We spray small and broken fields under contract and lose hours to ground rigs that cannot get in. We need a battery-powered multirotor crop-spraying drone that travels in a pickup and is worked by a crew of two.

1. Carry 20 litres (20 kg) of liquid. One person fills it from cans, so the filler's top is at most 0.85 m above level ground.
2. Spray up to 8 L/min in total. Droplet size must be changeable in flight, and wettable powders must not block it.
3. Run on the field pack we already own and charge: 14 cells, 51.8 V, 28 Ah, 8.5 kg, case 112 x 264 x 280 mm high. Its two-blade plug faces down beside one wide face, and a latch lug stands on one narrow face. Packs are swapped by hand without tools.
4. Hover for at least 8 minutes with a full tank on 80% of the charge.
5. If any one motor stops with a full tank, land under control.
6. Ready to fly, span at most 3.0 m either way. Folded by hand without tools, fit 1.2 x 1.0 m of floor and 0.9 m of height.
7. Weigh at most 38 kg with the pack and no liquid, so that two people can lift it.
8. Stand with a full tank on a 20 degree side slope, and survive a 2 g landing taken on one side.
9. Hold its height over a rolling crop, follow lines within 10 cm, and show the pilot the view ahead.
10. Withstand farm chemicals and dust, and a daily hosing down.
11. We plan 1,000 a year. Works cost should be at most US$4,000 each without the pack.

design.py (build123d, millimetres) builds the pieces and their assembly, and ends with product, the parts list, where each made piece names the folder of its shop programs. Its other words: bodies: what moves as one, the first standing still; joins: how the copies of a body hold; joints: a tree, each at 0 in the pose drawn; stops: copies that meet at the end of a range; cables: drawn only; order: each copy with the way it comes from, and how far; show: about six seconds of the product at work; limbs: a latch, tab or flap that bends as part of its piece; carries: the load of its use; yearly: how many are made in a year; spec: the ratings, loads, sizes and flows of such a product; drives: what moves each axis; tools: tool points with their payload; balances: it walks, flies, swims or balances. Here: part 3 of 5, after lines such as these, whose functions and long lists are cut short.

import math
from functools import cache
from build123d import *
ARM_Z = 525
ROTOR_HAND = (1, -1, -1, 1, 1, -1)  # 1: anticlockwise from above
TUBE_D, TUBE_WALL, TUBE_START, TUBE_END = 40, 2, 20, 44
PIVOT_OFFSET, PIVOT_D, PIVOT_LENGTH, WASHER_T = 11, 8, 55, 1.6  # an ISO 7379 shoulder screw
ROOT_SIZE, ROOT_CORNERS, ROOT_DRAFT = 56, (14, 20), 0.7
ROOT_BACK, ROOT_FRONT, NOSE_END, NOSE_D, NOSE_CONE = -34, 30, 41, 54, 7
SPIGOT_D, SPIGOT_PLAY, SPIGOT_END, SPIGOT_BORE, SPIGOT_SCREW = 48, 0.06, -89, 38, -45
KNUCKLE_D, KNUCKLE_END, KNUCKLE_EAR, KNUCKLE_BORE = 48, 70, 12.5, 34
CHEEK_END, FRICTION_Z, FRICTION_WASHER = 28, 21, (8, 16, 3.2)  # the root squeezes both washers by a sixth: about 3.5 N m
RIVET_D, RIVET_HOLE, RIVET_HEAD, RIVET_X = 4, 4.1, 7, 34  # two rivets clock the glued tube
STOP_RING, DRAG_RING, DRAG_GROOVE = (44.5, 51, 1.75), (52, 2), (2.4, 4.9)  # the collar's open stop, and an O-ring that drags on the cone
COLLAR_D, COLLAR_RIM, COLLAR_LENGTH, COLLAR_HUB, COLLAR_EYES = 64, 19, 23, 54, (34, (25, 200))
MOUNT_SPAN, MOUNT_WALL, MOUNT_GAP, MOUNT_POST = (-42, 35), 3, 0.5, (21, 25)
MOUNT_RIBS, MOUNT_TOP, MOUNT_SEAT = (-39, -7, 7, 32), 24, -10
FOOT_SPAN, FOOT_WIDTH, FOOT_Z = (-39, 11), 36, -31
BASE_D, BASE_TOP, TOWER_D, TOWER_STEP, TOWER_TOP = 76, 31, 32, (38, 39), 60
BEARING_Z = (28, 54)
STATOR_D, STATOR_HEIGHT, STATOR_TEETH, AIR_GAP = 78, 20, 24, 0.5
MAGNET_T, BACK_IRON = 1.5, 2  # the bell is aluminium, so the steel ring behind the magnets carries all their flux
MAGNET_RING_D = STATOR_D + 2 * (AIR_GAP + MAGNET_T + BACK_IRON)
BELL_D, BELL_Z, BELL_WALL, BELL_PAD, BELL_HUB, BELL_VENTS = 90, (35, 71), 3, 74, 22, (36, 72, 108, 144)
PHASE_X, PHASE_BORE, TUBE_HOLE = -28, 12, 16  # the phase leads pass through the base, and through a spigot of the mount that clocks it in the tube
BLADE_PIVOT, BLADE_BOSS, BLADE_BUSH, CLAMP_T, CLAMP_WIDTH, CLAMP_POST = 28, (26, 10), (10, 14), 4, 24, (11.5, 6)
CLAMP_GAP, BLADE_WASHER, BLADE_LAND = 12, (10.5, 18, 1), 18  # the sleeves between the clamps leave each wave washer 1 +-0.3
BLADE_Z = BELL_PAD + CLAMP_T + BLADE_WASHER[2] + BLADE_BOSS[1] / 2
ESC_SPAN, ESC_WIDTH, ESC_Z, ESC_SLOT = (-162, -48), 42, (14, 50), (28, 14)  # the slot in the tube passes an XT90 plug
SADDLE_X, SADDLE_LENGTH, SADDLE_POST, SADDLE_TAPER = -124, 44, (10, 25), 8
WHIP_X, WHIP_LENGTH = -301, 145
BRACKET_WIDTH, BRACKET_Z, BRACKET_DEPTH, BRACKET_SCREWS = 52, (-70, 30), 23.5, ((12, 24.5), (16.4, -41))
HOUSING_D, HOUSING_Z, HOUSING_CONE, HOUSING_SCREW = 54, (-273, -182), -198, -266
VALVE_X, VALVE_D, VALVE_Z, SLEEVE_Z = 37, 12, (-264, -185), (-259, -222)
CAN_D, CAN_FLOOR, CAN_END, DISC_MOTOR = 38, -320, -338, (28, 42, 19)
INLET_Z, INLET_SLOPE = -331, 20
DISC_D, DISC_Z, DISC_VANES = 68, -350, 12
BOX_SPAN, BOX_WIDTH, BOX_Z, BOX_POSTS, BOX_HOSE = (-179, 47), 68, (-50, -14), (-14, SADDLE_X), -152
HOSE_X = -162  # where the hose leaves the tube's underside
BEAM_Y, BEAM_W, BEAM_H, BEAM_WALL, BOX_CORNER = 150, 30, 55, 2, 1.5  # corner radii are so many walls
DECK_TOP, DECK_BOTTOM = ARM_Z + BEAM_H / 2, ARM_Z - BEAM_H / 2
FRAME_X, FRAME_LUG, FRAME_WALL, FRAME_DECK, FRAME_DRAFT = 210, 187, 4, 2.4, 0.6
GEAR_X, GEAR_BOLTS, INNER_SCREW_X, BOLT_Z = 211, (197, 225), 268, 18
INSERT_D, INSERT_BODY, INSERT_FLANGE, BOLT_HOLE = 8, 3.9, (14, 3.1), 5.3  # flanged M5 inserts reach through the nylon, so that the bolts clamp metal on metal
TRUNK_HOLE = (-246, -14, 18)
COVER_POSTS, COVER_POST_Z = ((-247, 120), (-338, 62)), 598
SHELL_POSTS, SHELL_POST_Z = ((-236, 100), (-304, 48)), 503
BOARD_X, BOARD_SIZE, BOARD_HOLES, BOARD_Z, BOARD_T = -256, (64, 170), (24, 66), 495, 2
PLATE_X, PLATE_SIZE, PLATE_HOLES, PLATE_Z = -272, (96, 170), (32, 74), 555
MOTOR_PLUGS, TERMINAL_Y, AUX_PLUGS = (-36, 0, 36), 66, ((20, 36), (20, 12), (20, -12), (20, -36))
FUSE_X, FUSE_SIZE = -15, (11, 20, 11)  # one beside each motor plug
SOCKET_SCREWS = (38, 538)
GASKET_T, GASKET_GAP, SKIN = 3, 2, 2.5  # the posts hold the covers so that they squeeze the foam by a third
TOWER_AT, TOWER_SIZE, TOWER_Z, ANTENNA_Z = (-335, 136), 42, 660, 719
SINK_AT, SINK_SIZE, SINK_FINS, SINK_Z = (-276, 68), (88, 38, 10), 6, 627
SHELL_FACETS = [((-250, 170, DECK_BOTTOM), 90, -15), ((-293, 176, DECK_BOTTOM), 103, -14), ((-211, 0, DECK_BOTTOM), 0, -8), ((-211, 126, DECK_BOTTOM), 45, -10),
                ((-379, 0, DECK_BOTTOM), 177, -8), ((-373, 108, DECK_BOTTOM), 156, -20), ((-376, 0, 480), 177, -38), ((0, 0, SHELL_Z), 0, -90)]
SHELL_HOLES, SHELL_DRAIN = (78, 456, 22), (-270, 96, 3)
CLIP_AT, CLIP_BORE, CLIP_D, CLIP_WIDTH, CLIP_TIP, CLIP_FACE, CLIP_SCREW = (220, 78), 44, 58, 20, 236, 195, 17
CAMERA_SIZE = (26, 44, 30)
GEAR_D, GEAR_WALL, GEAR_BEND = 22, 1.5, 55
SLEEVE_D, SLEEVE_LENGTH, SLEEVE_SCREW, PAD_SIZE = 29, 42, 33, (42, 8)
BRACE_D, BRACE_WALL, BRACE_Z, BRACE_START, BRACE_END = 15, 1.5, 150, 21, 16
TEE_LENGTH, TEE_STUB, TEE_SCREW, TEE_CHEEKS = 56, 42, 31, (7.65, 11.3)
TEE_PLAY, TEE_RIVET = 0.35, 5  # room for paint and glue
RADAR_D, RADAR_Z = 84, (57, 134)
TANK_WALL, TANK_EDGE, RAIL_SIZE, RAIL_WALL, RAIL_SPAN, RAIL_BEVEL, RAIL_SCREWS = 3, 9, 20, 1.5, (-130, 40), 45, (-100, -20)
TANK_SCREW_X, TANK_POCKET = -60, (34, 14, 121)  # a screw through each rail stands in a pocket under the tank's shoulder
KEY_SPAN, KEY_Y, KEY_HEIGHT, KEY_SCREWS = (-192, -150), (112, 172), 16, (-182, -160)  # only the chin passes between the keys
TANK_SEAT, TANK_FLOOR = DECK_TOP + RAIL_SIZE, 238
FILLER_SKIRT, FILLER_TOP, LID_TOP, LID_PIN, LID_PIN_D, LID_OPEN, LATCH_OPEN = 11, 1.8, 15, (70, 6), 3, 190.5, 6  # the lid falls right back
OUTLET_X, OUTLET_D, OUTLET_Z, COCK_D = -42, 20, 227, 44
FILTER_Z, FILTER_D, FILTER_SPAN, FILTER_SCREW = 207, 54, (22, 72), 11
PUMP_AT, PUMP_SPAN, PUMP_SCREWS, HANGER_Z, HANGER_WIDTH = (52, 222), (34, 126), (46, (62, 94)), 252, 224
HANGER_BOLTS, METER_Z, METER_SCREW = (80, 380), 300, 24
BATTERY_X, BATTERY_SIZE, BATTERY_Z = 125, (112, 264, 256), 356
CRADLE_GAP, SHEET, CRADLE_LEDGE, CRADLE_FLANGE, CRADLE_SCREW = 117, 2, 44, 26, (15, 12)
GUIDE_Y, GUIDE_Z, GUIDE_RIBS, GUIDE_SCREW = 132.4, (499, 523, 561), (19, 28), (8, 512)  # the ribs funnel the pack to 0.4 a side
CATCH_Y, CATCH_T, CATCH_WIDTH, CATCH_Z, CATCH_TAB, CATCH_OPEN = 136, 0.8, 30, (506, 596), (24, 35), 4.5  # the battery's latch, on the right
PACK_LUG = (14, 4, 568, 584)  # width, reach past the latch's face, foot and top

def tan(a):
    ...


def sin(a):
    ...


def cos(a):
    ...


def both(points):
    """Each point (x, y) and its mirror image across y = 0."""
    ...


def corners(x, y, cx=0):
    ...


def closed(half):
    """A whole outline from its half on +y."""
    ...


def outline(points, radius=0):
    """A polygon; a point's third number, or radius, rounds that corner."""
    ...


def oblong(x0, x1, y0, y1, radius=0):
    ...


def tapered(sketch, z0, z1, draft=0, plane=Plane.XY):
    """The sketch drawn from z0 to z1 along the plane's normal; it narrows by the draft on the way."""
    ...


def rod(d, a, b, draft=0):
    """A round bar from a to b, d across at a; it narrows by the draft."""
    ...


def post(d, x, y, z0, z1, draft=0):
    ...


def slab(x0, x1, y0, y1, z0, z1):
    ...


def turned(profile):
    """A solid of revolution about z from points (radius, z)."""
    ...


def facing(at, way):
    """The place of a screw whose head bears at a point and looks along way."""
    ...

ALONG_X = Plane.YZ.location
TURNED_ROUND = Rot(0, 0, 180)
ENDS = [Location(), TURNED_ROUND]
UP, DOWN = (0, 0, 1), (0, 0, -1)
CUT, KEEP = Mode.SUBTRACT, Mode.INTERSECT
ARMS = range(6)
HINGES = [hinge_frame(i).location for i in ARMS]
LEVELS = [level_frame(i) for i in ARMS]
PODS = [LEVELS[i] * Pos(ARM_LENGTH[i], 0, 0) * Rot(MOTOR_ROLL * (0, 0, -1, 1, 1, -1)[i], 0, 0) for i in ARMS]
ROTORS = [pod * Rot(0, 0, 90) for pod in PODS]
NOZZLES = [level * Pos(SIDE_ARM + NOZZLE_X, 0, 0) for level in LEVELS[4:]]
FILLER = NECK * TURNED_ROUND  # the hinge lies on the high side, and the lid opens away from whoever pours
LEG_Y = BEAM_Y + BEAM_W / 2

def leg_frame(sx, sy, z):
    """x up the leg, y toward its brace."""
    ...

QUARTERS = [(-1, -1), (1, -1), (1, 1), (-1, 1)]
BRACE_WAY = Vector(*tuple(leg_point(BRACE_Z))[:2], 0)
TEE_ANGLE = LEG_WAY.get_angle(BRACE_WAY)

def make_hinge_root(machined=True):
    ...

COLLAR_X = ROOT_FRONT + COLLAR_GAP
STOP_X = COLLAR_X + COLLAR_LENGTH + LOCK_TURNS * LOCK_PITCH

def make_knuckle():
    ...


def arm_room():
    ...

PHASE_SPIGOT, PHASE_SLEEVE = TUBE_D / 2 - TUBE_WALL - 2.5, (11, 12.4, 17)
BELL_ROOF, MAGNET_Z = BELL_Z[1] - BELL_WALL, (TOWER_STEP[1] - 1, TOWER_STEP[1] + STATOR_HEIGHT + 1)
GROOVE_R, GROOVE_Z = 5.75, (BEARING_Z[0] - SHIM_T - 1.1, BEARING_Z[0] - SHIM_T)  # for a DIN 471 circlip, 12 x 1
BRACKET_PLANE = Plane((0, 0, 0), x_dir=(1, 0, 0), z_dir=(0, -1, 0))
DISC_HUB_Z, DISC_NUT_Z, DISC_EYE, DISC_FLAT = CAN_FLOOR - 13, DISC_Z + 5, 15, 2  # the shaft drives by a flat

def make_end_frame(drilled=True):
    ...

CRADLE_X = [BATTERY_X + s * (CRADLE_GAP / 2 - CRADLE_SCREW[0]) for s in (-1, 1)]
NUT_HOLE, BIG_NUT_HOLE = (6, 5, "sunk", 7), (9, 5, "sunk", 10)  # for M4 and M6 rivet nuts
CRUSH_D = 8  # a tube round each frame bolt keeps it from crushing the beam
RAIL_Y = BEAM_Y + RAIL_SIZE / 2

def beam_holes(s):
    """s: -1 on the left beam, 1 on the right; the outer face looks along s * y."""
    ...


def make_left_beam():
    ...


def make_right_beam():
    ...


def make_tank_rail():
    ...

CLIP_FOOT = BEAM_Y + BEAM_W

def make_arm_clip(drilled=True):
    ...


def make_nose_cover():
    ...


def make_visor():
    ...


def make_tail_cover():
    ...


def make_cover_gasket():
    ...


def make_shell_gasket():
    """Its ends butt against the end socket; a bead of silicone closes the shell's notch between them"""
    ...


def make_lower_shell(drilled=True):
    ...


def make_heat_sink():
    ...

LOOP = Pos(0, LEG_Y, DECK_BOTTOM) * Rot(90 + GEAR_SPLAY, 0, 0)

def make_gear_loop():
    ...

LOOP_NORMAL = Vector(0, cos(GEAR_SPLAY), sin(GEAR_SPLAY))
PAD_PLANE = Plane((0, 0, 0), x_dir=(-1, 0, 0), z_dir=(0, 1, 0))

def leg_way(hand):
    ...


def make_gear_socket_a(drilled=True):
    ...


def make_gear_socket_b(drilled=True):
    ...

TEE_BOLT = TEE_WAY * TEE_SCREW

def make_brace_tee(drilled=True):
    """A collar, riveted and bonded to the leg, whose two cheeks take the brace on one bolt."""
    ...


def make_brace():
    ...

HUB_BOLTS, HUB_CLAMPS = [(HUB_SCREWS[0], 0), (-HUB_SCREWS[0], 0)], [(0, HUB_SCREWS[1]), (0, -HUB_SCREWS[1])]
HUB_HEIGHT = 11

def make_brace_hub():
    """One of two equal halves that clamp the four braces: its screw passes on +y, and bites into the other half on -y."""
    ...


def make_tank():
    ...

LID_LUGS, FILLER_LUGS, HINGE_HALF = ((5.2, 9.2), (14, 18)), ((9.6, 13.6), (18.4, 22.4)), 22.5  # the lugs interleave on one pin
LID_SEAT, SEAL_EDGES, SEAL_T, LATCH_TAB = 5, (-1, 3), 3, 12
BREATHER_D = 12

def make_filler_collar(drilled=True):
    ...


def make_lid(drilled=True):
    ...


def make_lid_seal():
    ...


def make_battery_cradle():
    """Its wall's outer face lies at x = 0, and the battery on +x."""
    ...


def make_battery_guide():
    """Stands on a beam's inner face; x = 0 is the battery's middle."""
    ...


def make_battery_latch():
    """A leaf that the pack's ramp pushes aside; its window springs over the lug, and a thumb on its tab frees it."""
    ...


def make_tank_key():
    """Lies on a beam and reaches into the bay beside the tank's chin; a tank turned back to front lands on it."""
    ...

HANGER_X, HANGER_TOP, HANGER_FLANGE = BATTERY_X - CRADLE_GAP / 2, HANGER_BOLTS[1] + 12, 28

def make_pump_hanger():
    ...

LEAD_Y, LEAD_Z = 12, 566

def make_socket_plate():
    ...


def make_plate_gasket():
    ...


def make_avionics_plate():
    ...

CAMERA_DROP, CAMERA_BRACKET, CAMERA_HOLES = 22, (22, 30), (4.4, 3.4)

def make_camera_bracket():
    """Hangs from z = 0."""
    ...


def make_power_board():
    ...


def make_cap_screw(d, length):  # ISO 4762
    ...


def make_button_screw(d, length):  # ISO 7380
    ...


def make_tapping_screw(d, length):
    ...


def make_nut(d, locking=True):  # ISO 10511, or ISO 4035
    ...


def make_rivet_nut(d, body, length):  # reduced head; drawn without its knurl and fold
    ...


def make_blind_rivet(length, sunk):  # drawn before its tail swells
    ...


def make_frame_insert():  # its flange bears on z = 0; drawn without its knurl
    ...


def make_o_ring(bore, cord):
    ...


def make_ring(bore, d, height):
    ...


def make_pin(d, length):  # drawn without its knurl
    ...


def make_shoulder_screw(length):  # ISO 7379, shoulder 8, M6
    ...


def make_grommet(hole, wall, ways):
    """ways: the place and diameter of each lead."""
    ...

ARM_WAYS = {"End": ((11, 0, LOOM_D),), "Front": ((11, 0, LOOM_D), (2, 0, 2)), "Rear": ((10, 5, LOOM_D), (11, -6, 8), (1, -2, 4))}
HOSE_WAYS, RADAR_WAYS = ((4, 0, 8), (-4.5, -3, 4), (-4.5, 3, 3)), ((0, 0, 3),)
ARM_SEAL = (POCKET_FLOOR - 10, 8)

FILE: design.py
@cache
def make_arm_seal(arm):
    with BuildPart() as seal:
        with BuildSketch():
            Circle(SPIGOT_BORE / 2 + 1.2)  # the bore squeezes it by a tenth
            for x, y, d in ARM_WAYS[arm]:
                with Locations((x, y)):
                    Circle(d / 2, mode=CUT)
        extrude(amount=ARM_SEAL[1])
    return seal.part


@cache
def make_breather():  # drawn shut
    r = BREATHER_D / 2
    with BuildPart() as valve:
        add(turned([(0, -3.5), (r, -3), (r + 3, -1), (r + 3, 0), (r, 0), (r, SKIN), (r + 1, SKIN), (r, SKIN + 2), (0, SKIN + 2)]))
    return valve.part


BUMPER = (20, 14)


@cache
def make_bumper():
    with BuildPart() as foot:
        add(post(BUMPER[0], 0, 0, 0, -BUMPER[1], 10))
    return foot.part


TIED_LEAD = 3


@cache
def make_cable_tie(d):
    """Round a tube and the lead that lies along it."""
    r, lead = d / 2, TIED_LEAD / 2
    a = math.degrees(math.acos((r - lead) / (r + lead)))
    with BuildPart() as tie:
        with BuildSketch():
            for grow, mode in ((1.2, Mode.ADD), (0, CUT)):
                Circle(r + grow, mode=mode)
                add(Pos(-r - lead, 0) * Circle(lead + grow, mode=Mode.PRIVATE), mode=mode)
                add(outline(closed([(-(r + grow) * cos(a), (r + grow) * sin(a)), (-r - lead - (lead + grow) * cos(a), (lead + grow) * sin(a))])), mode=mode)
        extrude(amount=4)
        add(slab(d / 2 + 0.5, d / 2 + 4.5, -2.5, 2.5, -0.5, 4.5))
    return tie.part


# ================================================================ bought units
@cache
def make_stator():
    z0, z1, r = TOWER_STEP[1], TOWER_STEP[1] + STATOR_HEIGHT, STATOR_D / 2
    with BuildPart() as stator:
        with BuildSketch(Plane.XY.offset(z0)):
            Circle(r - 11)
            with PolarLocations(r - 6, STATOR_TEETH):
                Rectangle(11.8, 4)
            with PolarLocations(r - 18, 8):
                Circle(3.5, mode=CUT)
            Circle(TOWER_D / 2 + 0.02, mode=CUT)
        extrude(amount=STATOR_HEIGHT)
        with PolarLocations(0, STATOR_TEETH):
            add(slab(r - 10.5, r - 1.5, -3.5, 3.5, z0 - 3, z1 + 3))  # coils
    return stator.part


@cache
def make_magnet_ring():
    r = STATOR_D / 2 + AIR_GAP
    with BuildPart() as ring:
        with BuildSketch(Plane.XY.offset(MAGNET_Z[0])):
            Circle(MAGNET_RING_D / 2)
            Circle(r, mode=CUT)
            with PolarLocations(r, STATOR_TEETH + 4):
                Rectangle(2 * MAGNET_T, 1.6, mode=CUT)  # between the magnets
        extrude(amount=MAGNET_Z[1] - MAGNET_Z[0])
    return ring.part


ESC_EAR, ESC_BOOT = 5, 3

@cache
def make_esc():
    (x0, x1), w, (z0, z1), (x, y) = ESC_SPAN, ESC_WIDTH / 2, ESC_Z, SADDLE_POST
    with BuildPart() as esc:
        add(tapered(outline([(x0, z0), (x1, z0), (x1, z1 - 14, 3), (x1 - 26, z1, 6), (x0, z1, 14)]), -w, w, 0, BRACKET_PLANE))
        add(tapered(outline([(-w, z0), (w, z0), (w, z1, 7), (-w, z1, 7)]), x0, x1, 0, Plane.YZ), mode=KEEP)
        add(tapered(oblong(SADDLE_X - x - 6, SADDLE_X + x + 6, -y - 4, y + 4, 4), z0, z0 + ESC_EAR))
        add([slab(x1 - 66, x1 - 22, v - 1.2, v + 1.2, z1 - 6, z1) for v in range(-15, 16, 5)], mode=CUT)  # fins
        add([slab(x1 - 70, x1 - 68, -w, w, z1 - 2, z1), arm_room(), *[post(3.2, px, py, z0, z1) for px, py in corners(x, y, SADDLE_X)]], mode=CUT)
        with BuildSketch(Plane((SADDLE_X, 0, ESC_BOOT))):
            SlotOverall(ESC_SLOT[0] - 0.3, ESC_SLOT[1] - 0.3)  # a boot takes all leads past the carbon's edge, and holds the three phase sockets
        extrude(amount=TUBE_D / 2 + 1 - ESC_BOOT)
    return esc.part


@cache
def make_lamp():
    with BuildPart() as lamp:
        r = TUBE_D / 2 - TUBE_WALL
        add(turned([(0, TUBE_END - 8), (r - 0.05, TUBE_END - 8), (r - 0.05, TUBE_END), (r - 0.05, TUBE_END + 2), (11, TUBE_END + 2), (13, TUBE_END + 7), (11.5, TUBE_END + 7), (4, TUBE_END + 3), (0, TUBE_END + 4)]))
    return lamp.part


@cache
def make_whip():
    r = TUBE_D / 2
    with BuildPart() as whip:
        add(turned([(0, -r - WHIP_LENGTH), (2.8, -r - WHIP_LENGTH + 1), (4.5, -r - 14), (9, -r - 1), (9, -r + 3), (0, -r + 3)]))
        add(arm_room(), mode=CUT)
        add(post(6, 0, 0, -r - 1, TUBE_WALL + 2 - r))
    return whip.part


@cache
def make_rtk_antenna():
    with BuildPart() as antenna:
        add(turned([(0, -12), (6, -12), (6, 0), (17, 0), (14, ANTENNA_Z - TOWER_Z, 3), (0, ANTENNA_Z - TOWER_Z)]))
    return antenna.part


@cache
def make_disc_motor():
    d, length, pitch = DISC_MOTOR
    with BuildPart() as case:
        add(post(d, 0, 0, CAN_FLOOR, CAN_FLOOR + length))
        add([post(7.1, 0, 0, CAN_FLOOR, CAN_FLOOR + length - 6), *[post(3, 0, s * pitch / 2, CAN_FLOOR, CAN_FLOOR + 6) for s in (1, -1)]], mode=CUT)
    return case.part


@cache
def make_disc_shaft():
    with BuildPart() as shaft:
        add([post(7, 0, 0, CAN_FLOOR + DISC_MOTOR[1] - 6, DISC_HUB_Z), post(5, 0, 0, DISC_HUB_Z, DISC_NUT_Z - 7.5)])
        add(slab(DISC_FLAT, 3, -3, 3, DISC_HUB_Z, DISC_NUT_Z - 8), mode=CUT)
    return shaft.part


@cache
def make_valve():
    (z0, z1), r, seat = VALVE_Z, VALVE_D / 2, SLEEVE_Z[1]
    with BuildPart() as valve:
        add(turned([(2.5, z0), (r - 0.5, z0), (r, z0 + 1), (r, seat), (r + 1.2, seat), (r + 1.2, seat + 6), (r, seat + 6), (r, z1 - 16), (r + 1.5, z1 - 16), (r + 1.5, z1 - 12), (r, z1 - 12), (r, z1 - 2), (r - 1.5, z1), (2.5, z1)]))
    return valve.part


INLET_TOP, FEED_R = -296, 11.5
HOSE_D, COLLET = 8, (13, 14)  # every pressure port is a push-in for 8 x 6 tube


@cache
def make_inlet():
    """Its spout reaches over the disc's eye, and opens downward into it."""
    at = lambda x: Vector(x, 0, INLET_Z + (x - CAN_D / 2 + 1) * tan(INLET_SLOPE))
    with BuildPart() as inlet:
        add([rod(7, at(FEED_R - 3.5), at(VALVE_X + 8)), rod(10, at(VALVE_X + 8), at(VALVE_X + 15)), rod(8, at(VALVE_X) + Vector(0, 0, 1.5), (VALVE_X, 0, INLET_TOP)),
             post(COLLET[0], VALVE_X, 0, INLET_TOP, INLET_TOP - COLLET[1] - 3)])
        add([rod(4, at(FEED_R - 2.3), at(VALVE_X + 4)), rod(3.6, at(VALVE_X), (VALVE_X, 0, INLET_TOP)), rod(3.8, at(FEED_R), (FEED_R, 0, DISC_Z)), post(HOSE_D, VALVE_X, 0, INLET_TOP, INLET_TOP - COLLET[1])], mode=CUT)
    return inlet.part


@cache
def make_radar():
    (z0, z1), seat = RADAR_Z, BRACE_Z - HUB_HEIGHT
    with BuildPart() as radar:
        add(turned([(0, z0), (RADAR_D / 2 - 1, z0, 3), (RADAR_D / 2, z1, 1), (0, z1)]))
        add([post(8, x, y, z1, seat) for x, y in HUB_BOLTS])
        add([post(4, x, y, seat, seat - 11) for x, y in HUB_BOLTS], mode=CUT)
    return radar.part


@cache
def make_camera():
    x, y, z = (v / 2 for v in CAMERA_SIZE)
    with BuildPart() as camera:
        add(tapered(oblong(-x - 3, x - 3, -z, z, 5), -y, y, 0, BRACKET_PLANE))
        add(rod(18, (0, 0, 0), (x - 2, 0, 0)))
        add([rod(12, (x - 3, 0, 0), (x, 0, 0)), *[rod(3, (0, s * y, 0), (0, s * (y - 7), 0)) for s in (1, -1)]], mode=CUT)
    return camera.part


SOCKET_TOP, SOCKET_DEPTH, SOCKET_HALF = 576, 20, 46
POLE_X, POLE_Y, POLE_LENGTH, POLE_PLAY = (-14, -8), (5, 33), 20, 1  # a blade for each pole, and its room in the socket, whose contacts float


def pole(s, grow=0):
    return oblong(POLE_X[0] - grow, POLE_X[1] + grow, *sorted((s * (POLE_Y[0] - grow), s * (POLE_Y[1] + grow))))


@cache
def make_battery():
    """Its foot's middle is the origin; the plug looks down behind it."""
    x, y, h = BATTERY_SIZE[0] / 2, BATTERY_SIZE[1] / 2, BATTERY_SIZE[2]
    plug_x, plug_z = FRAME_X - SHEET - BATTERY_X, SOCKET_TOP - BATTERY_Z
    width, reach, foot, top = PACK_LUG
    with BuildPart() as battery:
        add(tapered(oblong(-x, x, -y, y, 6), 0, h))
        chamfer(battery.edges().group_by(Axis.Z)[0], 4)
        add(tapered(oblong(3 - x, x - 3, 3 - y, y - 3, 12), h, h + 10, 25))
        add(tapered(oblong(14 - x, x - 14, 34 - y, y - 34, 10), h + 10, h + 24, 20))
        add(slab(x - 1, plug_x - 1, -SOCKET_HALF, SOCKET_HALF, plug_z + 1, h))
        for s in (1, -1):
            add(Pos(plug_x, 0, plug_z - POLE_LENGTH + 2) * (tapered(pole(s), 0, POLE_LENGTH) + tapered(pole(s), 0, -2, 35)))
        add([slab(-22, 22, s * 8, s * 70, h + 4, h + 24) for s in (1, -1)], mode=CUT)  # each side of the handle
        for s in (1, -1):
            add([slab(s * x, s * (x - 3), e * HANGER_BOLTS[0] - 7, e * HANGER_BOLTS[0] + 7, 0, h - 50) for e in (1, -1)], mode=CUT)
            add([slab(-x + 30, x - 30, s * y, s * (y - 2), 12, h - 70), slab(-x, x, s * y, s * (y - 1.5), h - 16, h - 13)], mode=CUT)
        for half, tip, z0, z1 in ((CATCH_WIDTH / 2, CATCH_Y + 0.3, top - 10, top), (width / 2, CATCH_Y + reach, foot - 14, top)):  # a pad that the latch presses on, and the ramped lug
            add(Pos(0, 0, -BATTERY_Z) * tapered(outline([(y - 0.5, z0), (tip, z1 - 2), (tip, z1), (y - 0.5, z1)]), -half, half, 0, Plane.YZ))
    return battery.part


@cache
def make_battery_socket():
    y, z = SOCKET_SCREWS
    with BuildPart() as socket:
        add(tapered(oblong(-SOCKET_DEPTH, 0, -SOCKET_HALF, SOCKET_HALF, 3), z - 10, SOCKET_TOP))
        add([rod(13.6, (0, s * LEAD_Y, LEAD_Z), (3, s * LEAD_Y, LEAD_Z)) for s in (1, -1)])  # collars guard the leads from the plate's edge
        for s in (1, -1):
            add([tapered(pole(s, POLE_PLAY), SOCKET_TOP, SOCKET_TOP - POLE_LENGTH - 2), rod(BOLT_HOLE, (0, s * y, z), (-SOCKET_DEPTH, s * y, z))], mode=CUT)
            add(tapered(pole(s, POLE_PLAY + 1.5), SOCKET_TOP, SOCKET_TOP - 3, 30), mode=CUT)
    return socket.part


@cache
def make_module(length, width, height):
    """A cased electronic unit with a row of sockets at each end."""
    with BuildPart() as unit:
        add(tapered(oblong(-length / 2, length / 2, -width / 2, width / 2, 3), 0, height))
        chamfer(unit.edges().group_by(Axis.Z)[-1], 1.5)
        add([slab(s * length / 2, s * (length / 2 - 3), 5 - width / 2, width / 2 - 5, 3, 9) for s in (1, -1)], mode=CUT)
    return unit.part


@cache
def make_plug(length, width, height):
    """A socket on the board and the keyed plug in it, drawn as one."""
    with BuildPart() as plug:
        add(tapered(outline([(-length / 2, -width / 2), (length / 2, -width / 2, width / 2.5), (length / 2, width / 2, width / 2.5), (-length / 2, width / 2)]), 0, height))
    return plug.part


@cache
def make_motor_fuse():
    """A ceramic body between two caps, which are soldered flat to the board."""
    x, y, z = FUSE_SIZE[0] / 2, FUSE_SIZE[1] / 2, FUSE_SIZE[2]
    with BuildPart() as fuse:
        add(slab(0.5 - x, x - 0.5, 1 - y, y - 1, 0.5, z - 0.5))
        add([slab(-x, x, s * y, s * (y - 5), 0, z) for s in (1, -1)])
    return fuse.part


TERMINAL, LUG_END = (16, 10, 2.5), (26, 0, 5)  # side and height, and the thickness of a lug


@cache
def make_terminal():
    with BuildPart() as terminal:
        Box(TERMINAL[0], TERMINAL[0], TERMINAL[1], align=(Align.CENTER, Align.CENTER, Align.MIN))
        Cylinder(4, 30, mode=CUT)
    return terminal.part


@cache
def make_lug():
    t = TERMINAL[2]
    with BuildPart() as lug:
        add(tapered(oblong(-8, 14, -8, 8, 5), 0, t))
        add(rod(10, (12, 0, 5), LUG_END) + slab(10, 14, -4, 4, 0, 5))
        Cylinder(4.2, 20, mode=CUT)
    return lug.part


PUMP_OUTLET = (44, 32)
PORT_D, PORT_Y, PORT_RING = 13.2, (21, 33), (10, 2)  # each pump plugs into the filter, on an O-ring
PORT_RING_Y = PORT_Y[0] + 4


@cache
def make_pump():
    """Its axis is y; the motor lies outboard, and the foot on top."""
    (y0, y1), foot, x = PUMP_SPAN, HANGER_Z - PUMP_AT[1], PUMP_SCREWS[0] - PUMP_AT[0]
    (outlet, reach), port, groove, ring = PUMP_OUTLET, PORT_D / 2 - 0.1, PORT_RING[0] / 2, PORT_RING_Y
    with BuildPart() as pump:
        add(PAD_PLANE.location * turned([(0, y0), (16, y0, 3), (16, y0 + 19), (23, y0 + 19), (23, y1 - 38), (28, y1 - 38), (28, y1 - 26, 2), (22.5, y1 - 26), (22.5, y1, 2), (0, y1)]))
        add(slab(-9, 9, y1 - 38, y1 - 27, -32, 0))
        add(slab(-12, 12, PUMP_SCREWS[1][0] - 7, PUMP_SCREWS[1][1] + 6, 0, foot))
        add(PAD_PLANE.location * turned([(0, PORT_Y[0]), (port - 0.8, PORT_Y[0]), (port, PORT_Y[0] + 0.8), (port, ring - 1.3), (groove, ring - 1.3), (groove, ring + 1.3), (port, ring + 1.3), (port, y0), (0, y0)]))  # inlet
        add(rod(COLLET[0], (0, outlet, 0), (reach, outlet, 0)))
        add([rod(7, (0, PORT_Y[0], 0), (0, y0, 0)), rod(HOSE_D, (reach, outlet, 0), (reach - COLLET[1], outlet, 0))], mode=CUT)
        add([rod(10.1, (0, y0 + 24, 0), (0, y1, 0)), *[post(4, x, y, foot, foot - 8) for y in PUMP_SCREWS[1]]], mode=CUT)
    return pump.part


@cache
def make_pump_mirror():  # the same pump with its head turned round, drawn as its mirror image
    return mirror(make_pump(), Plane.XZ)


@cache
def make_pump_rotor():
    with BuildPart() as rotor:
        add(post(10, 0, 0, PUMP_SPAN[0] + 24, PUMP_SPAN[1] - 1))
        add(slab(-5, 5, -0.8, 0.8, PUMP_SPAN[1] - 3, PUMP_SPAN[1]), mode=CUT)
    return rotor.part


TAIL_D, TAIL_BORE, TAIL_LENGTH = 12.6, 10, 14  # for 12 mm hose
COCK_TAIL, FILTER_TAIL, COCK_FOOT, COCK_PLUG = OUTLET_X + 30, 15, OUTLET_Z - 7, 17


def hose_tail(tip, way):
    r = TAIL_D / 2
    return facing((tip, 0, OUTLET_Z), (-way, 0, 0)) * turned([(0, 0), (r - 0.6, 0), (r + 0.4, 4), (r - 0.3, 4), (r - 0.3, TAIL_LENGTH + 8), (0, TAIL_LENGTH + 8)])


@cache
def make_cock():
    """The tank's sump. Its spigot ends flush with the floor, so the tank drains dry."""
    r, top = COCK_D / 2, TANK_FLOOR + TANK_WALL
    with BuildPart() as cock:
        add(Pos(OUTLET_X, 0, 0) * turned([(0, COCK_FOOT), (r - 10, COCK_FOOT, 3), (r - 6, TANK_FLOOR - 7), (r, TANK_FLOOR - 2), (r, TANK_FLOOR), (OUTLET_D / 2 - 0.1, TANK_FLOOR), (OUTLET_D / 2 - 0.1, top), (0, top)]))
        add(hose_tail(COCK_TAIL, 1))
        add([post(COCK_PLUG + 0.1, OUTLET_X, 0, COCK_FOOT, TANK_FLOOR - 2), post(12, OUTLET_X, 0, OUTLET_Z, top), rod(TAIL_BORE, (OUTLET_X, 0, OUTLET_Z), (COCK_TAIL, 0, OUTLET_Z))], mode=CUT)
    return cock.part


@cache
def make_cock_plug():  # drawn open, with its wings along the hose
    with BuildPart() as plug:
        add([post(COCK_PLUG, OUTLET_X, 0, COCK_FOOT - 2, TANK_FLOOR - 2), tapered(oblong(OUTLET_X - 15, OUTLET_X + 15, -2.5, 2.5, 2), COCK_FOOT - 1.5, COCK_FOOT - 9)])
        add([post(12, OUTLET_X, 0, OUTLET_Z - 5.5, TANK_FLOOR), rod(TAIL_BORE, (OUTLET_X, 0, OUTLET_Z), (COCK_TAIL, 0, OUTLET_Z))], mode=CUT)
    return plug.part


@cache
def make_filter():
    """It hangs between the pumps with its cap aft, and its hose tail toward the tank's cock."""
    (x0, x1), r, (port_x, port_z), elbow = FILTER_SPAN, FILTER_D / 2, PUMP_AT, FILTER_TAIL + TAIL_LENGTH + 7
    across = lambda d, y0, y1: rod(d, (port_x, y0, port_z), (port_x, y1, port_z))
    with BuildPart() as unit:
        add(Pos(0, 0, FILTER_Z) * ALONG_X * turned([(0, x0), (10, x0), (10, elbow - 6), (r - 5, elbow - 6, 4), (r - 5, x1 - 14), (r, x1 - 14), (r, x1, 2), (r - 8, x1), (r - 9, x1 - 3), (0, x1 - 3)]))
        add([hose_tail(FILTER_TAIL, -1), post(14, elbow, 0, FILTER_Z, OUTLET_Z + 8), across(PORT_D + 5, -PORT_Y[1], PORT_Y[1]),
             slab(PUMP_SCREWS[0] - 5, PUMP_SCREWS[0] + 5, -FILTER_SCREW - 5, FILTER_SCREW + 5, FILTER_Z + 10, HANGER_Z)])
        add([rod(TAIL_BORE, (FILTER_TAIL, 0, OUTLET_Z), (elbow, 0, OUTLET_Z)), post(TAIL_BORE + 0.5, elbow, 0, FILTER_Z, OUTLET_Z + 5.5), rod(2 * r - 18, (elbow - 3, 0, FILTER_Z), (x1 - 6, 0, FILTER_Z)),
             across(8, -PORT_Y[1], PORT_Y[1]), *[across(PORT_D, s * (PORT_Y[0] - 1), s * PORT_Y[1]) for s in (1, -1)],
             *[rod(PORT_D + 1.6, (port_x, s * PORT_Y[1], port_z), (port_x, s * (PORT_Y[1] - 3), port_z), 20) for s in (1, -1)],
             *[post(4, PUMP_SCREWS[0], s * FILTER_SCREW, HANGER_Z, HANGER_Z - 8) for s in (1, -1)]], mode=CUT)
    return unit.part


METER_SIZE, METER_PORT, LEVEL_SWITCH = (34, 68, 40), 14, (28, 11)


@cache
def make_flow_meter():
    x, y, z = METER_SIZE
    ports = [port for s in (1, -1) for port in (facing((x / 2 + 4, s * METER_PORT, -z / 2 - 10), UP), facing((x + 10, s * METER_PORT, 8), (-1, 0, 0)))]
    with BuildPart() as meter:
        add(tapered(oblong(0, x, -y / 2, y / 2, 4), -z / 2, z / 2))
        add([port * post(COLLET[0], 0, 0, 0, COLLET[1]) for port in ports])
        add([port * post(HOSE_D, 0, 0, 0, COLLET[1]) for port in ports] + [rod(4, (0, s * METER_SCREW, 0), (9, s * METER_SCREW, 0)) for s in (1, -1)], mode=CUT)
    return meter.part


@cache
def make_level_switch():  # senses the last two litres through the tank's back wall
    with BuildPart() as switch:
        Cylinder(LEVEL_SWITCH[0] / 2, LEVEL_SWITCH[1], align=(Align.CENTER, Align.CENTER, Align.MIN))
        chamfer(switch.edges().sort_by(Axis.Z)[-1], 3)
    return switch.part


# ================================================================ where each copy stands
def each(frames, *places):
    return [frame * place for frame in frames for place in places]


def lug_place(k, s, layer):
    """On the terminal of board k on side s: the trunk's lug lies on top and points outboard, and at the rear the socket's lies under it."""
    return BOARDS[k] * Pos(0, -s * TERMINAL_Y, BOARD_T + TERMINAL[1] + layer * TERMINAL[2]) * Rot(0, 0, -s * 90 * (layer == k))


def frame_bolts(xs, y):
    """At each corner of the frame, so far from its middle, looking outboard."""
    return [facing((sx * x, sy * y, ARM_Z + z), (0, sy, 0)) for sx, sy in QUARTERS for x in xs for z in (BOLT_Z, -BOLT_Z)]


FLIP = Rot(180, 0, 0)
PIVOT_SEAT = ROOT_SIZE / 2 + (ROOT_BACK + 6.5) * tan(ROOT_DRAFT)
PIVOTS = [h * Pos(0, -PIVOT_OFFSET, 0) * (Location() if Plane(h).z_dir.dot(Vector(0, -0.1, 1)) > 0 else FLIP) for h in HINGES]
SEAL_SEATS = [HINGES[i] * Pos(ARM_SEAL[0], 0, 0) * ALONG_X * (Pos(0, 0, ARM_SEAL[1]) * FLIP if i == 5 else Location()) for i in ARMS]  # the rear right seal is the left one turned over
BLADE_SEATS = [Rot(0, 0, a) * Pos(BLADE_PIVOT, 0, 0) for a in (0, 180)]
CCW, CW = ([i for i in ARMS if ROTOR_HAND[i] == hand] for hand in (1, -1))
FRAMES = [end * Pos(0, 0, ARM_Z) for end in ENDS]
BOARDS = [Pos(s * BOARD_X, 0, BOARD_Z) * FLIP for s in (1, -1)]  # parts downward, plus on the left
GEAR_SOCKETS = [Pos(sx * GEAR_X, sy * LEG_Y, DECK_BOTTOM) * (TURNED_ROUND if sy < 0 else Location()) for sx, sy in QUARTERS]
TEES = [leg_frame(sx, sy, BRACE_Z) for sx, sy in QUARTERS]
CAMERA = LEVELS[0] * Pos(SPIGOT_SCREW, 0, -BEAM_H / 2)
PLATE = Pos(PLATE_X, 0, PLATE_Z + SHEET)
CRADLES = [Pos(BATTERY_X, 0, 0) * end * Pos(-CRADLE_GAP / 2, 0, 0) for end in ENDS]
SIDES = (-1, 1)
CONTROLLER, POWER_MODULE, RECEIVER, RADIO = (72, 48, 24), (54, 36, 16), (46, 30, 13), (76, 30, 13)
SHELL_WALL_X = SHELL_FACETS[2][0][0] + (DECK_BOTTOM - SHELL_HOLES[1]) * tan(SHELL_FACETS[2][2])
SHELL_PORTS = each(ENDS, *[Plane((SHELL_WALL_X, s * SHELL_HOLES[0], SHELL_HOLES[1]), x_dir=(0, s, 0), z_dir=(-cos(8), 0, sin(8))).location for s in SIDES])  # front left, front right, rear right, rear left
GUIDES = [Pos(BATTERY_X, 0, 0) * end for end in ENDS]
TANK_SCREWS = [facing((TANK_SCREW_X, s * (BEAM_Y + RAIL_SIZE), DECK_TOP + RAIL_SIZE / 2), (0, s, 0)) for s in SIDES]
SOCKET_X = FRAME_X - SHEET
AT = {
    "End frame": FRAMES,
    "Left beam": [Pos(0, -LEG_Y, ARM_Z)],
    "Right beam": [Pos(0, LEG_Y, ARM_Z)],
    "Rivet nut": [Pos(0, s * LEG_Y, ARM_Z) * facing(at, -Vector(along)) for s in SIDES for at, along, *size in beam_holes(s) if tuple(size) == NUT_HOLE],
    "Frame insert": each(FRAMES, *[facing((-x, s * (BEAM_Y - INSERT_BODY), z), (0, -s, 0)) for x in (*GEAR_BOLTS, INNER_SCREW_X) for s in SIDES for z in (BOLT_Z, -BOLT_Z)],
                         *[facing((-FRAME_X - INSERT_BODY, s * SOCKET_SCREWS[0], SOCKET_SCREWS[1] - ARM_Z), (-1, 0, 0)) for s in SIDES]),
    "Beam screw": frame_bolts([INNER_SCREW_X], CLIP_FOOT),  # heads outside, where a straight driver reaches them
    "Gear socket A": GEAR_SOCKETS[0::2],
    "Gear socket B": GEAR_SOCKETS[1::2],
    "Gear bolt": frame_bolts(GEAR_BOLTS, CLIP_FOOT + PAD_SIZE[1]),
    "Crush tube": frame_bolts([*GEAR_BOLTS, INNER_SCREW_X], BEAM_Y + BEAM_WALL),
    "Gear loop": each(ENDS[::-1], LOOP),
    "Leg bolt": [at * facing(leg_way(sx * sy) * SLEEVE_SCREW + LOOP_NORMAL * SLEEVE_D / 2, LOOP_NORMAL) for at, (sx, sy) in zip(GEAR_SOCKETS, QUARTERS)],
    "Leg nut": [at * facing(leg_way(sx * sy) * SLEEVE_SCREW - LOOP_NORMAL * SLEEVE_D / 2, -LOOP_NORMAL) for at, (sx, sy) in zip(GEAR_SOCKETS, QUARTERS)],
    "Brace tee": TEES,
    "Tee rivet": each(TEES, facing((TEE_RIVET, -SLEEVE_D / 2, 0), (0, -1, 0))),
    "Brace": each(TEES, Rot(0, 0, TEE_ANGLE) * Pos(BRACE_END, 0, 0)),
    "Tee screw": each(TEES, Pos(TEE_BOLT) * Pos(0, 0, TEE_CHEEKS[1])),
    "Tee nut": each(TEES, Pos(TEE_BOLT) * FLIP * Pos(0, 0, TEE_CHEEKS[1])),
    "Brace hub": [Pos(0, 0, BRACE_Z), Pos(0, 0, BRACE_Z) * FLIP],
    "Hub screw": [Pos(x, y, BRACE_Z + HUB_HEIGHT) for x, y in HUB_BOLTS],
    "Hub clamp screw": each([Pos(0, 0, BRACE_Z), Pos(0, 0, BRACE_Z) * FLIP], Pos(*HUB_CLAMPS[0], HUB_HEIGHT)),
    "Radar": [Location()],
    "Leg tie": [leg_frame(-1, -1, z) * ALONG_X * Rot(0, 0, 180) for z in (378, 215)],
    "Brace tie": [Plane(Vector(0, 0, BRACE_Z) - BRACE_WAY.normalized() * r, x_dir=DOWN, z_dir=-BRACE_WAY).location for r in (90, 265)],
    "Arm clip": each(ENDS, Pos(0, 0, ARM_Z)),
    "Clip screw": [facing((0, s * CLIP_FACE, ARM_Z + e * CLIP_SCREW), (0, s, 0)) for s in SIDES for e in SIDES],
    "Tank rail": [Pos(0, s * RAIL_Y, DECK_TOP + RAIL_SIZE / 2) for s in SIDES],
    "Rail screw": [Pos(x, s * RAIL_Y, DECK_TOP + RAIL_WALL) for s in SIDES for x in RAIL_SCREWS],
    "Rail nut": TANK_SCREWS,
    "Tank screw": TANK_SCREWS,
    "Tank key": [Pos(sum(KEY_SPAN) / 2, 0, DECK_TOP) * end for end in ENDS],
    "Key screw": [Pos(x, s * RAIL_Y, DECK_TOP + SHEET) for s in SIDES for x in KEY_SCREWS],
    "Tank bumper": [facing((x, s * BEAM_Y, ARM_Z), (0, s, 0)) for s in SIDES for x in (-85, -10)] + [facing((-FRAME_X, 0, ARM_Z), (-1, 0, 0)), facing((HANGER_X, 0, ARM_Z + 5), (1, 0, 0))],
    "Battery cradle": CRADLES,
    "Cradle screw": [facing((x, s * (BEAM_Y - SHEET), ARM_Z + e * CRADLE_SCREW[1]), (0, -s, 0)) for x in CRADLE_X for s in SIDES for e in SIDES],
    "Battery guide": GUIDES,
    "Battery latch": GUIDES[:1],
    "Guide screw": [guide * facing((s * GUIDE_SCREW[0], CATCH_Y + k * CATCH_T, GUIDE_SCREW[1]), (0, -1, 0)) for k, guide in enumerate(GUIDES) for s in SIDES],
    "Pump hanger": [Pos(HANGER_X, 0, 0)],
    "Level switch": [facing((HANGER_X - SHEET, 0, METER_Z + 6), (-1, 0, 0))],
    "Hanger screw": [facing((HANGER_X + SHEET, s * HANGER_BOLTS[0], HANGER_BOLTS[1]), (1, 0, 0)) for s in SIDES],
    "Hanger nut": [facing((HANGER_X - SHEET, s * HANGER_BOLTS[0], HANGER_BOLTS[1]), (-1, 0, 0)) for s in SIDES],
    "Right pump": [Pos(PUMP_AT[0], 0, PUMP_AT[1])],
    "Left pump": [Pos(PUMP_AT[0], 0, PUMP_AT[1])],
    "Pump rotor": [facing((PUMP_AT[0], 0, PUMP_AT[1]), (0, s, 0)) for s in SIDES],
    "Pump screw": [Pos(PUMP_SCREWS[0], s * y, HANGER_Z + SHEET) for s in SIDES for y in PUMP_SCREWS[1]],
    "Pump O-ring": [facing((PUMP_AT[0], s * PORT_RING_Y, PUMP_AT[1]), (0, s, 0)) for s in SIDES],
    "Flow meter": [Pos(HANGER_X, 0, METER_Z)],
    "Meter screw": [facing((HANGER_X - SHEET, s * METER_SCREW, METER_Z), (-1, 0, 0)) for s in SIDES],
    "Socket plate": [Pos(SOCKET_X, 0, 0) * ALONG_X],
    "Plate gasket": [Pos(FRAME_X, 0, 0) * ALONG_X],
    "Battery socket": [Pos(SOCKET_X, 0, 0)],
    "Socket screw": [facing((SOCKET_X - SOCKET_DEPTH, s * SOCKET_SCREWS[0], SOCKET_SCREWS[1]), (-1, 0, 0)) for s in SIDES],
    "Battery": [Pos(BATTERY_X, 0, BATTERY_Z)],
    "Power board": BOARDS,
    "Board screw": each(BOARDS, *[Pos(x, y, BOARD_T) for x, y in corners(*BOARD_HOLES)]),
    "Motor plug": each(BOARDS, *[Pos(0, y, BOARD_T) * Rot(0, 0, 90) for y in MOTOR_PLUGS]),
    "Motor fuse": each(BOARDS, *[Pos(FUSE_X, y, BOARD_T) for y in MOTOR_PLUGS]),
    "Small plug": each(BOARDS, *[Pos(x, y, BOARD_T) * Rot(0, 0, 90) for x, y in AUX_PLUGS]),
    "Power terminal": each(BOARDS, *[Pos(0, s * TERMINAL_Y, BOARD_T) for s in SIDES]),
    "Cable lug": [lug_place(k, s, layer) for k, layer in ((0, 0), (1, 0), (1, 1)) for s in SIDES],
    "Front terminal screw": [lug_place(0, s, 1) for s in SIDES],
    "Rear terminal screw": [lug_place(1, s, 2) for s in SIDES],
    "Trunk grommet": each(FRAMES, *[facing((TRUNK_HOLE[0], s * (BEAM_Y - FRAME_WALL), TRUNK_HOLE[1]), (0, s, 0)) for s in SIDES]),
    "Avionics plate": [Pos(PLATE_X, 0, PLATE_Z)],
    "Plate screw": [PLATE * Pos(x, y, 0) for x, y in corners(*PLATE_HOLES)],
    "Flight controller": [PLATE],
    "Power module": [PLATE * Pos(0, -62, 0)],
    "Receiver": [PLATE * Pos(0, 62, 0)],
    "Camera bracket": [CAMERA],
    "Camera": [CAMERA * Pos(0, 0, -CAMERA_DROP)],
    "Camera screw": [CAMERA * facing((0, s * (CAMERA_SIZE[1] / 2 + SHEET), -CAMERA_DROP), (0, s, 0)) for s in SIDES],
    "Bracket screw": [CAMERA * facing((0, 0, -SHEET), DOWN)],
    "Cover gasket": each(ENDS, Pos(0, 0, DECK_TOP)),
    "Nose cover": [Location()],
    "Visor": [Location()],
    "Heat sink": [Pos(x, y, SINK_Z) for x, y in both([SINK_AT])],
    "Radio": [Pos(x, y, SINK_Z) * FLIP for x, y in both([SINK_AT])],
    "RTK antenna": [Pos(x, y, TOWER_Z) for x, y in both([TOWER_AT])],
    "Antenna nut": [Pos(x, y, TOWER_Z - SKIN) * FLIP for x, y in both([TOWER_AT])],
    "Tail cover": [TURNED_ROUND],
    "Cover screw": each(ENDS, *[Pos(x, y, COVER_POST_Z - 3) * FLIP for x, y in both(COVER_POSTS)]),
    "Lower shell": ENDS,
    "Shell screw": each(ENDS, *[Pos(x, y, SHELL_POST_Z - SKIN) * FLIP for x, y in both(SHELL_POSTS)]),
    "Shell gasket": each(ENDS, Pos(0, 0, DECK_BOTTOM - GASKET_T)),
    "Radar grommet": SHELL_PORTS[:1],
    "Blind grommet": SHELL_PORTS[1:2],
    "Shell grommet": SHELL_PORTS[:1:-1],
    "Tank": [Location()],
    "Tank cock": [Location()],
    "Cock plug": [Location()],
    "Filter": [Location()],
    "Filter screw": [Pos(PUMP_SCREWS[0], s * FILTER_SCREW, HANGER_Z + SHEET) for s in SIDES],
    "Filler collar": [FILLER],
    "Lid": [FILLER],
    "Lid seal": [FILLER * Pos(0, 0, FILLER_TOP)],
    "Lid pin": [FILLER * Pos(-HINGE_HALF, *LID_PIN) * ALONG_X],
    "Breather": [FILLER * Pos(0, 0, LID_SEAT + SKIN) * FLIP],
    "Hinge root": HINGES,
    "Root screw": each(LEVELS, Pos(SPIGOT_SCREW, 0, BEAM_H / 2)) + each(LEVELS[1:], Pos(SPIGOT_SCREW, 0, -BEAM_H / 2) * FLIP),
    **{f"{arm} arm seal": SEAL_SEATS[2 * k:2 * k + 2] for k, arm in enumerate(ARM_WAYS)},
    "Pivot bolt": each(PIVOTS, Pos(0, 0, PIVOT_SEAT - PIVOT_LENGTH)),
    "Pivot washer": each(PIVOTS, FLIP * Pos(0, 0, PIVOT_SEAT)),
    "Pivot nut": each(PIVOTS, FLIP * Pos(0, 0, PIVOT_SEAT + WASHER_T) * Rot(0, 0, 90)),
    "Knuckle": HINGES,
    "Friction washer": each(HINGES, *[facing((0, -PIVOT_OFFSET, s * FRICTION_Z), (0, 0, s)) for s in SIDES]),
    "Tube rivet": each(HINGES, *[facing((RIVET_X, 0, s * (KNUCKLE_D / 2 - 0.3)), (0, 0, s)) for s in SIDES]),
    "Stop ring": each(HINGES, Pos(STOP_X, 0, 0) * ALONG_X),
    "Lever collar": each(LEVELS[:2], Pos(COLLAR_X, 0, 0) * ALONG_X),
    "Collar": each(LEVELS[2:], Pos(COLLAR_X, 0, 0) * ALONG_X * Rot(0, 0, 90 - COLLAR_EYES[1][0])),
    "Drag ring": each(HINGES, Pos(COLLAR_X + sum(DRAG_GROOVE) / 2, 0, 0) * ALONG_X),
    "End tube": PODS[:2],
    "Front left tube": PODS[2:3],
    "Front right tube": PODS[3:4],
    "Rear left tube": PODS[4:5],
    "Rear right tube": PODS[5:],
    "Tube grommet": [at for pod, nozzle in zip(PODS[4:], NOZZLES) for at in (pod * Pos(HOSE_X, 0, 0), nozzle)],
    "Upper mount": PODS,
    "Phase sleeve": each(PODS, Pos(PHASE_X, 0, PHASE_SPIGOT - 0.5)),
    "Lower mount": PODS,
    "Mount screw": each(PODS, *[Pos(x, y, MOUNT_SEAT) * FLIP for x, y in corners(*MOUNT_POST)]),

    "Motor base": PODS,
    "Stator": PODS,
    "Bearing outer ring": each(PODS, *[Pos(0, 0, z) for z in BEARING_Z]),
    "Bearing inner ring": each(PODS, *[Pos(0, 0, z) for z in BEARING_Z]),
    "Motor shaft": ROTORS,
    "Shim": each(ROTORS, Pos(0, 0, GROOVE_Z[1])),
    "Circlip": each(ROTORS, Pos(0, 0, GROOVE_Z[1] - 1)),
    "Motor bell": ROTORS,
    "Magnet ring": ROTORS,
    "Lower clamp": each(ROTORS, Pos(0, 0, BELL_PAD)),
    "Upper clamp": each(ROTORS, Pos(0, 0, BELL_PAD + CLAMP_T + CLAMP_GAP)),
    "Clamp post": each(ROTORS, *[Pos(s * CLAMP_POST[0], 0, BELL_PAD + CLAMP_T) for s in SIDES]),
    "Post screw": each(ROTORS, *[Pos(s * CLAMP_POST[0], 0, BELL_PAD + 2 * CLAMP_T + CLAMP_GAP) for s in SIDES]),
    "Blade screw": each(ROTORS, *each(BLADE_SEATS, Pos(0, 0, BELL_PAD + 2 * CLAMP_T + CLAMP_GAP))),
    "Blade sleeve": each(ROTORS, *each(BLADE_SEATS, Pos(0, 0, BELL_PAD + CLAMP_T))),
    "Blade bush": each(ROTORS, *each(BLADE_SEATS, Pos(0, 0, BLADE_Z - BLADE_BOSS[1] / 2))),
    "Blade washer": each(ROTORS, *each(BLADE_SEATS, Pos(0, 0, BELL_PAD + CLAMP_T))),
    "Wave washer": each(ROTORS, *each(BLADE_SEATS, Pos(0, 0, BLADE_Z + BLADE_BOSS[1] / 2 - 0.1))),
    "CCW blade": each([ROTORS[i] for i in CCW], *each(BLADE_SEATS, Pos(0, 0, BLADE_Z))),
    "CW blade": each([ROTORS[i] for i in CW], *each(BLADE_SEATS, Pos(0, 0, BLADE_Z))),
    "Speed controller": PODS,
    "Controller saddle": each(PODS, Pos(SADDLE_X, 0, 0)),
    "Saddle screw": each(PODS, *[Pos(x, y, ESC_Z[0] + ESC_EAR) for x, y in corners(*SADDLE_POST, SADDLE_X)]),
    "Lamp": each(PODS, ALONG_X),
    "Lens": each(PODS, ALONG_X),
    "Whip antenna": each(PODS[2:4], Pos(WHIP_X, 0, 0)),
    "Nozzle bracket": each(NOZZLES, *ENDS),
    "Nozzle bracket screw": each(NOZZLES, *each(ENDS, *[facing((x, -3, z), (0, -1, 0)) for x, z in BRACKET_SCREWS])),
    "Drop tube": NOZZLES,
    "Nozzle housing": NOZZLES,
    "Motor can": NOZZLES,
    "Can screw": each(NOZZLES, *[facing((0, s * HOUSING_D / 2, HOUSING_SCREW), (0, s, 0)) for s in SIDES]),
    "Disc motor": NOZZLES,
    "Disc shaft": NOZZLES,
    "Disc motor screw": each(NOZZLES, *[Pos(0, s * DISC_MOTOR[2] / 2, CAN_FLOOR - SKIN) * FLIP for s in SIDES]),
    "Spray disc": NOZZLES,
    "Disc cover": NOZZLES,
    "Disc nut": each(NOZZLES, Pos(0, 0, DISC_NUT_Z) * FLIP),
    "Valve": each(NOZZLES, Pos(VALVE_X, 0, 0)),
    "Valve nut": each(NOZZLES, Pos(VALVE_X, 0, SLEEVE_Z[0]) * FLIP),
    "Inlet elbow": NOZZLES,
    "Hose box": PODS[4:],
    "Box screw": each(PODS[4:], *[Pos(x, 0, FOOT_Z - SKIN) * FLIP for x in BOX_POSTS]),
}

if __name__ == "__main__":
    assembly = Compound(children=[
        *[at * make_end_frame() for at in AT["End frame"]],  # End frame
        *[at * make_frame_insert() for at in AT["Frame insert"]],  # Frame insert
        *[at * make_left_beam() for at in AT["Left beam"]],  # Left beam
        *[at * make_right_beam() for at in AT["Right beam"]],  # Right beam
        *[at * make_rivet_nut(4, NUT_HOLE[0], 10.5) for at in AT["Rivet nut"]],  # Rivet nut
        *[at * make_button_screw(5, 40) for at in AT["Beam screw"]],  # Beam screw
        *[at * make_gear_socket_a() for at in AT["Gear socket A"]],  # Gear socket A
        *[at * make_gear_socket_b() for at in AT["Gear socket B"]],  # Gear socket B
        *[at * make_button_screw(5, 45) for at in AT["Gear bolt"]],  # Gear bolt
        *[at * make_ring(BOLT_HOLE, CRUSH_D, BEAM_W - BEAM_WALL) for at in AT["Crush tube"]],  # Crush tube
        *[at * make_gear_loop() for at in AT["Gear loop"]],  # Gear loop
        *[at * make_button_screw(4, 35) for at in AT["Leg bolt"]],  # Leg bolt
        *[at * make_nut(4) for at in AT["Leg nut"]],  # Leg nut
        *[at * make_brace_tee() for at in AT["Brace tee"]],  # Brace tee
        *[at * make_blind_rivet(10, False) for at in AT["Tee rivet"]],  # Tee rivet
        *[at * make_brace() for at in AT["Brace"]],  # Brace
        *[at * make_button_screw(4, 30) for at in AT["Tee screw"]],  # Tee screw
        *[at * make_nut(4) for at in AT["Tee nut"]],  # Tee nut
        *[at * make_brace_hub() for at in AT["Brace hub"]],  # Brace hub
        *[at * make_cap_screw(4, 30) for at in AT["Hub screw"]],  # Hub screw
        *[at * make_tapping_screw(3.5, 22) for at in AT["Hub clamp screw"]],  # Hub clamp screw
        *[at * make_radar() for at in AT["Radar"]],  # Radar
        *[at * make_cable_tie(GEAR_D) for at in AT["Leg tie"]],  # Leg tie
        *[at * make_cable_tie(BRACE_D) for at in AT["Brace tie"]],  # Brace tie
        *[at * make_arm_clip() for at in AT["Arm clip"]],  # Arm clip
        *[at * make_button_screw(4, 25) for at in AT["Clip screw"]],  # Clip screw
        *[at * make_tank_rail() for at in AT["Tank rail"]],  # Tank rail
        *[at * make_cap_screw(4, 12) for at in AT["Rail screw"]],  # Rail screw
        *[at * make_rivet_nut(6, BIG_NUT_HOLE[0], RAIL_SIZE) for at in AT["Rail nut"]],  # Rail nut
        *[at * make_button_screw(6, 45) for at in AT["Tank screw"]],  # Tank screw
        *[at * make_tank_key() for at in AT["Tank key"]],  # Tank key
        *[at * make_button_screw(4, 12) for at in AT["Key screw"]],  # Key screw
        *[at * make_bumper() for at in AT["Tank bumper"]],  # Tank bumper
        *[at * make_battery_cradle() for at in AT["Battery cradle"]],  # Battery cradle
        *[at * make_button_screw(4, 12) for at in AT["Cradle screw"]],  # Cradle screw
        *[at * make_battery_guide() for at in AT["Battery guide"]],  # Battery guide
        *[at * make_battery_latch() for at in AT["Battery latch"]],  # Battery latch
        *[at * make_button_screw(4, 25) for at in AT["Guide screw"]],  # Guide screw
        *[at * make_pump_hanger() for at in AT["Pump hanger"]],  # Pump hanger
        *[at * make_button_screw(4, 10) for at in AT["Hanger screw"]],  # Hanger screw
        *[at * make_nut(4) for at in AT["Hanger nut"]],  # Hanger nut
        *[at * make_pump() for at in AT["Right pump"]],  # Right pump
        *[at * make_pump_mirror() for at in AT["Left pump"]],  # Left pump
        *[at * make_pump_rotor() for at in AT["Pump rotor"]],  # Pump rotor
        *[at * make_button_screw(4, 8) for at in AT["Pump screw"]],  # Pump screw
        *[at * make_o_ring(*PORT_RING) for at in AT["Pump O-ring"]],  # Pump O-ring
        *[at * make_level_switch() for at in AT["Level switch"]],  # Level switch
        *[at * make_flow_meter() for at in AT["Flow meter"]],  # Flow meter
        *[at * make_button_screw(4, 8) for at in AT["Meter screw"]],  # Meter screw
        *[at * make_socket_plate() for at in AT["Socket plate"]],  # Socket plate
        *[at * make_plate_gasket() for at in AT["Plate gasket"]],  # Plate gasket
        *[at * make_battery_socket() for at in AT["Battery socket"]],  # Battery socket
        *[at * make_button_screw(5, 30) for at in AT["Socket screw"]],  # Socket screw
        *[at * make_battery() for at in AT["Battery"]],  # Battery
        *[at * make_power_board() for at in AT["Power board"]],  # Power board
        *[at * make_tapping_screw(2.9, 9.5) for at in AT["Board screw"]],  # Board screw
        *[at * make_plug(22, 10, 24) for at in AT["Motor plug"]],  # Motor plug
        *[at * make_motor_fuse() for at in AT["Motor fuse"]],  # Motor fuse
        *[at * make_plug(10, 5, 16) for at in AT["Small plug"]],  # Small plug
        *[at * make_terminal() for at in AT["Power terminal"]],  # Power terminal
        *[at * make_lug() for at in AT["Cable lug"]],  # Cable lug
        *[at * make_button_screw(8, 10) for at in AT["Front terminal screw"]],  # Front terminal screw
        *[at * make_button_screw(8, 12) for at in AT["Rear terminal screw"]],  # Rear terminal screw
        *[at * make_grommet(TRUNK_HOLE[2], FRAME_WALL + BEAM_WALL, ((0, 0, 14),)) for at in AT["Trunk grommet"]],  # Trunk grommet
        *[at * make_avionics_plate() for at in AT["Avionics plate"]],  # Avionics plate
        *[at * make_tapping_screw(2.9, 9.5) for at in AT["Plate screw"]],  # Plate screw
        *[at * make_module(*CONTROLLER) for at in AT["Flight controller"]],  # Flight controller
        *[at * make_module(*POWER_MODULE) for at in AT["Power module"]],  # Power module
        *[at * make_module(*RECEIVER) for at in AT["Receiver"]],  # Receiver
        *[at * make_camera_bracket() for at in AT["Camera bracket"]],  # Camera bracket
        *[at * make_camera() for at in AT["Camera"]],  # Camera
        *[at * make_button_screw(3, 8) for at in AT["Camera screw"]],  # Camera screw
        *[at * make_button_screw(4, 10) for at in AT["Bracket screw"]],  # Bracket screw
        *[at * make_cover_gasket() for at in AT["Cover gasket"]],  # Cover gasket
        *[at * make_nose_cover() for at in AT["Nose cover"]],  # Nose cover
        *[at * make_visor() for at in AT["Visor"]],  # Visor
        *[at * make_heat_sink() for at in AT["Heat sink"]],  # Heat sink
        *[at * make_module(*RADIO) for at in AT["Radio"]],  # Radio
        *[at * make_rtk_antenna() for at in AT["RTK antenna"]],  # RTK antenna
        *[at * make_nut(12, False) for at in AT["Antenna nut"]],  # Antenna nut
        *[at * make_tail_cover() for at in AT["Tail cover"]],  # Tail cover
        *[at * make_tapping_screw(3.5, 13) for at in AT["Cover screw"]],  # Cover screw
        *[at * make_lower_shell() for at in AT["Lower shell"]],  # Lower shell
        *[at * make_tapping_screw(2.9, 16) for at in AT["Shell screw"]],  # Shell screw
        *[at * make_shell_gasket() for at in AT["Shell gasket"]],  # Shell gasket
        *[at * make_grommet(SHELL_HOLES[2], SKIN, HOSE_WAYS) for at in AT["Shell grommet"]],  # Shell grommet
        *[at * make_grommet(SHELL_HOLES[2], SKIN, RADAR_WAYS) for at in AT["Radar grommet"]],  # Radar grommet
        *[at * make_grommet(SHELL_HOLES[2], SKIN, ()) for at in AT["Blind grommet"]],  # Blind grommet
        *[at * make_tank() for at in AT["Tank"]],  # Tank
        *[at * make_cock() for at in AT["Tank cock"]],  # Tank cock
        *[at * make_cock_plug() for at in AT["Cock plug"]],  # Cock plug
        *[at * make_filter() for at in AT["Filter"]],  # Filter
        *[at * make_button_screw(4, 8) for at in AT["Filter screw"]],  # Filter screw
        *[at * make_filler_collar() for at in AT["Filler collar"]],  # Filler collar
        *[at * make_lid() for at in AT["Lid"]],  # Lid
        *[at * make_lid_seal() for at in AT["Lid seal"]],  # Lid seal
        *[at * make_pin(LID_PIN_D, 2 * HINGE_HALF) for at in AT["Lid pin"]],  # Lid pin
        *[at * make_breather() for at in AT["Breather"]],  # Breather
        *[at * make_hinge_root() for at in AT["Hinge root"]],  # Hinge root
        *[at * make_button_screw(4, 8) for at in AT["Root screw"]],  # Root screw
        *[at * make_arm_seal("End") for at in AT["End arm seal"]],  # End arm seal
        *[at * make_arm_seal("Front") for at in AT["Front arm seal"]],  # Front arm seal
        *[at * make_arm_seal("Rear") for at in AT["Rear arm seal"]],  # Rear arm seal
        *[at * make_shoulder_screw(PIVOT_LENGTH) for at in AT["Pivot bolt"]],  # Pivot bolt
        *[at * make_ring(6.4, 12, WASHER_T) for at in AT["Pivot washer"]],  # Pivot washer
        *[at * make_nut(6) for at in AT["Pivot nut"]],  # Pivot nut
        *[at * make_knuckle() for at in AT["Knuckle"]],  # Knuckle
        *[at * make_ring(*FRICTION_WASHER) for at in AT["Friction washer"]],  # Friction washer
        *[at * make_blind_rivet(10, True) for at in AT["Tube rivet"]],  # Tube rivet
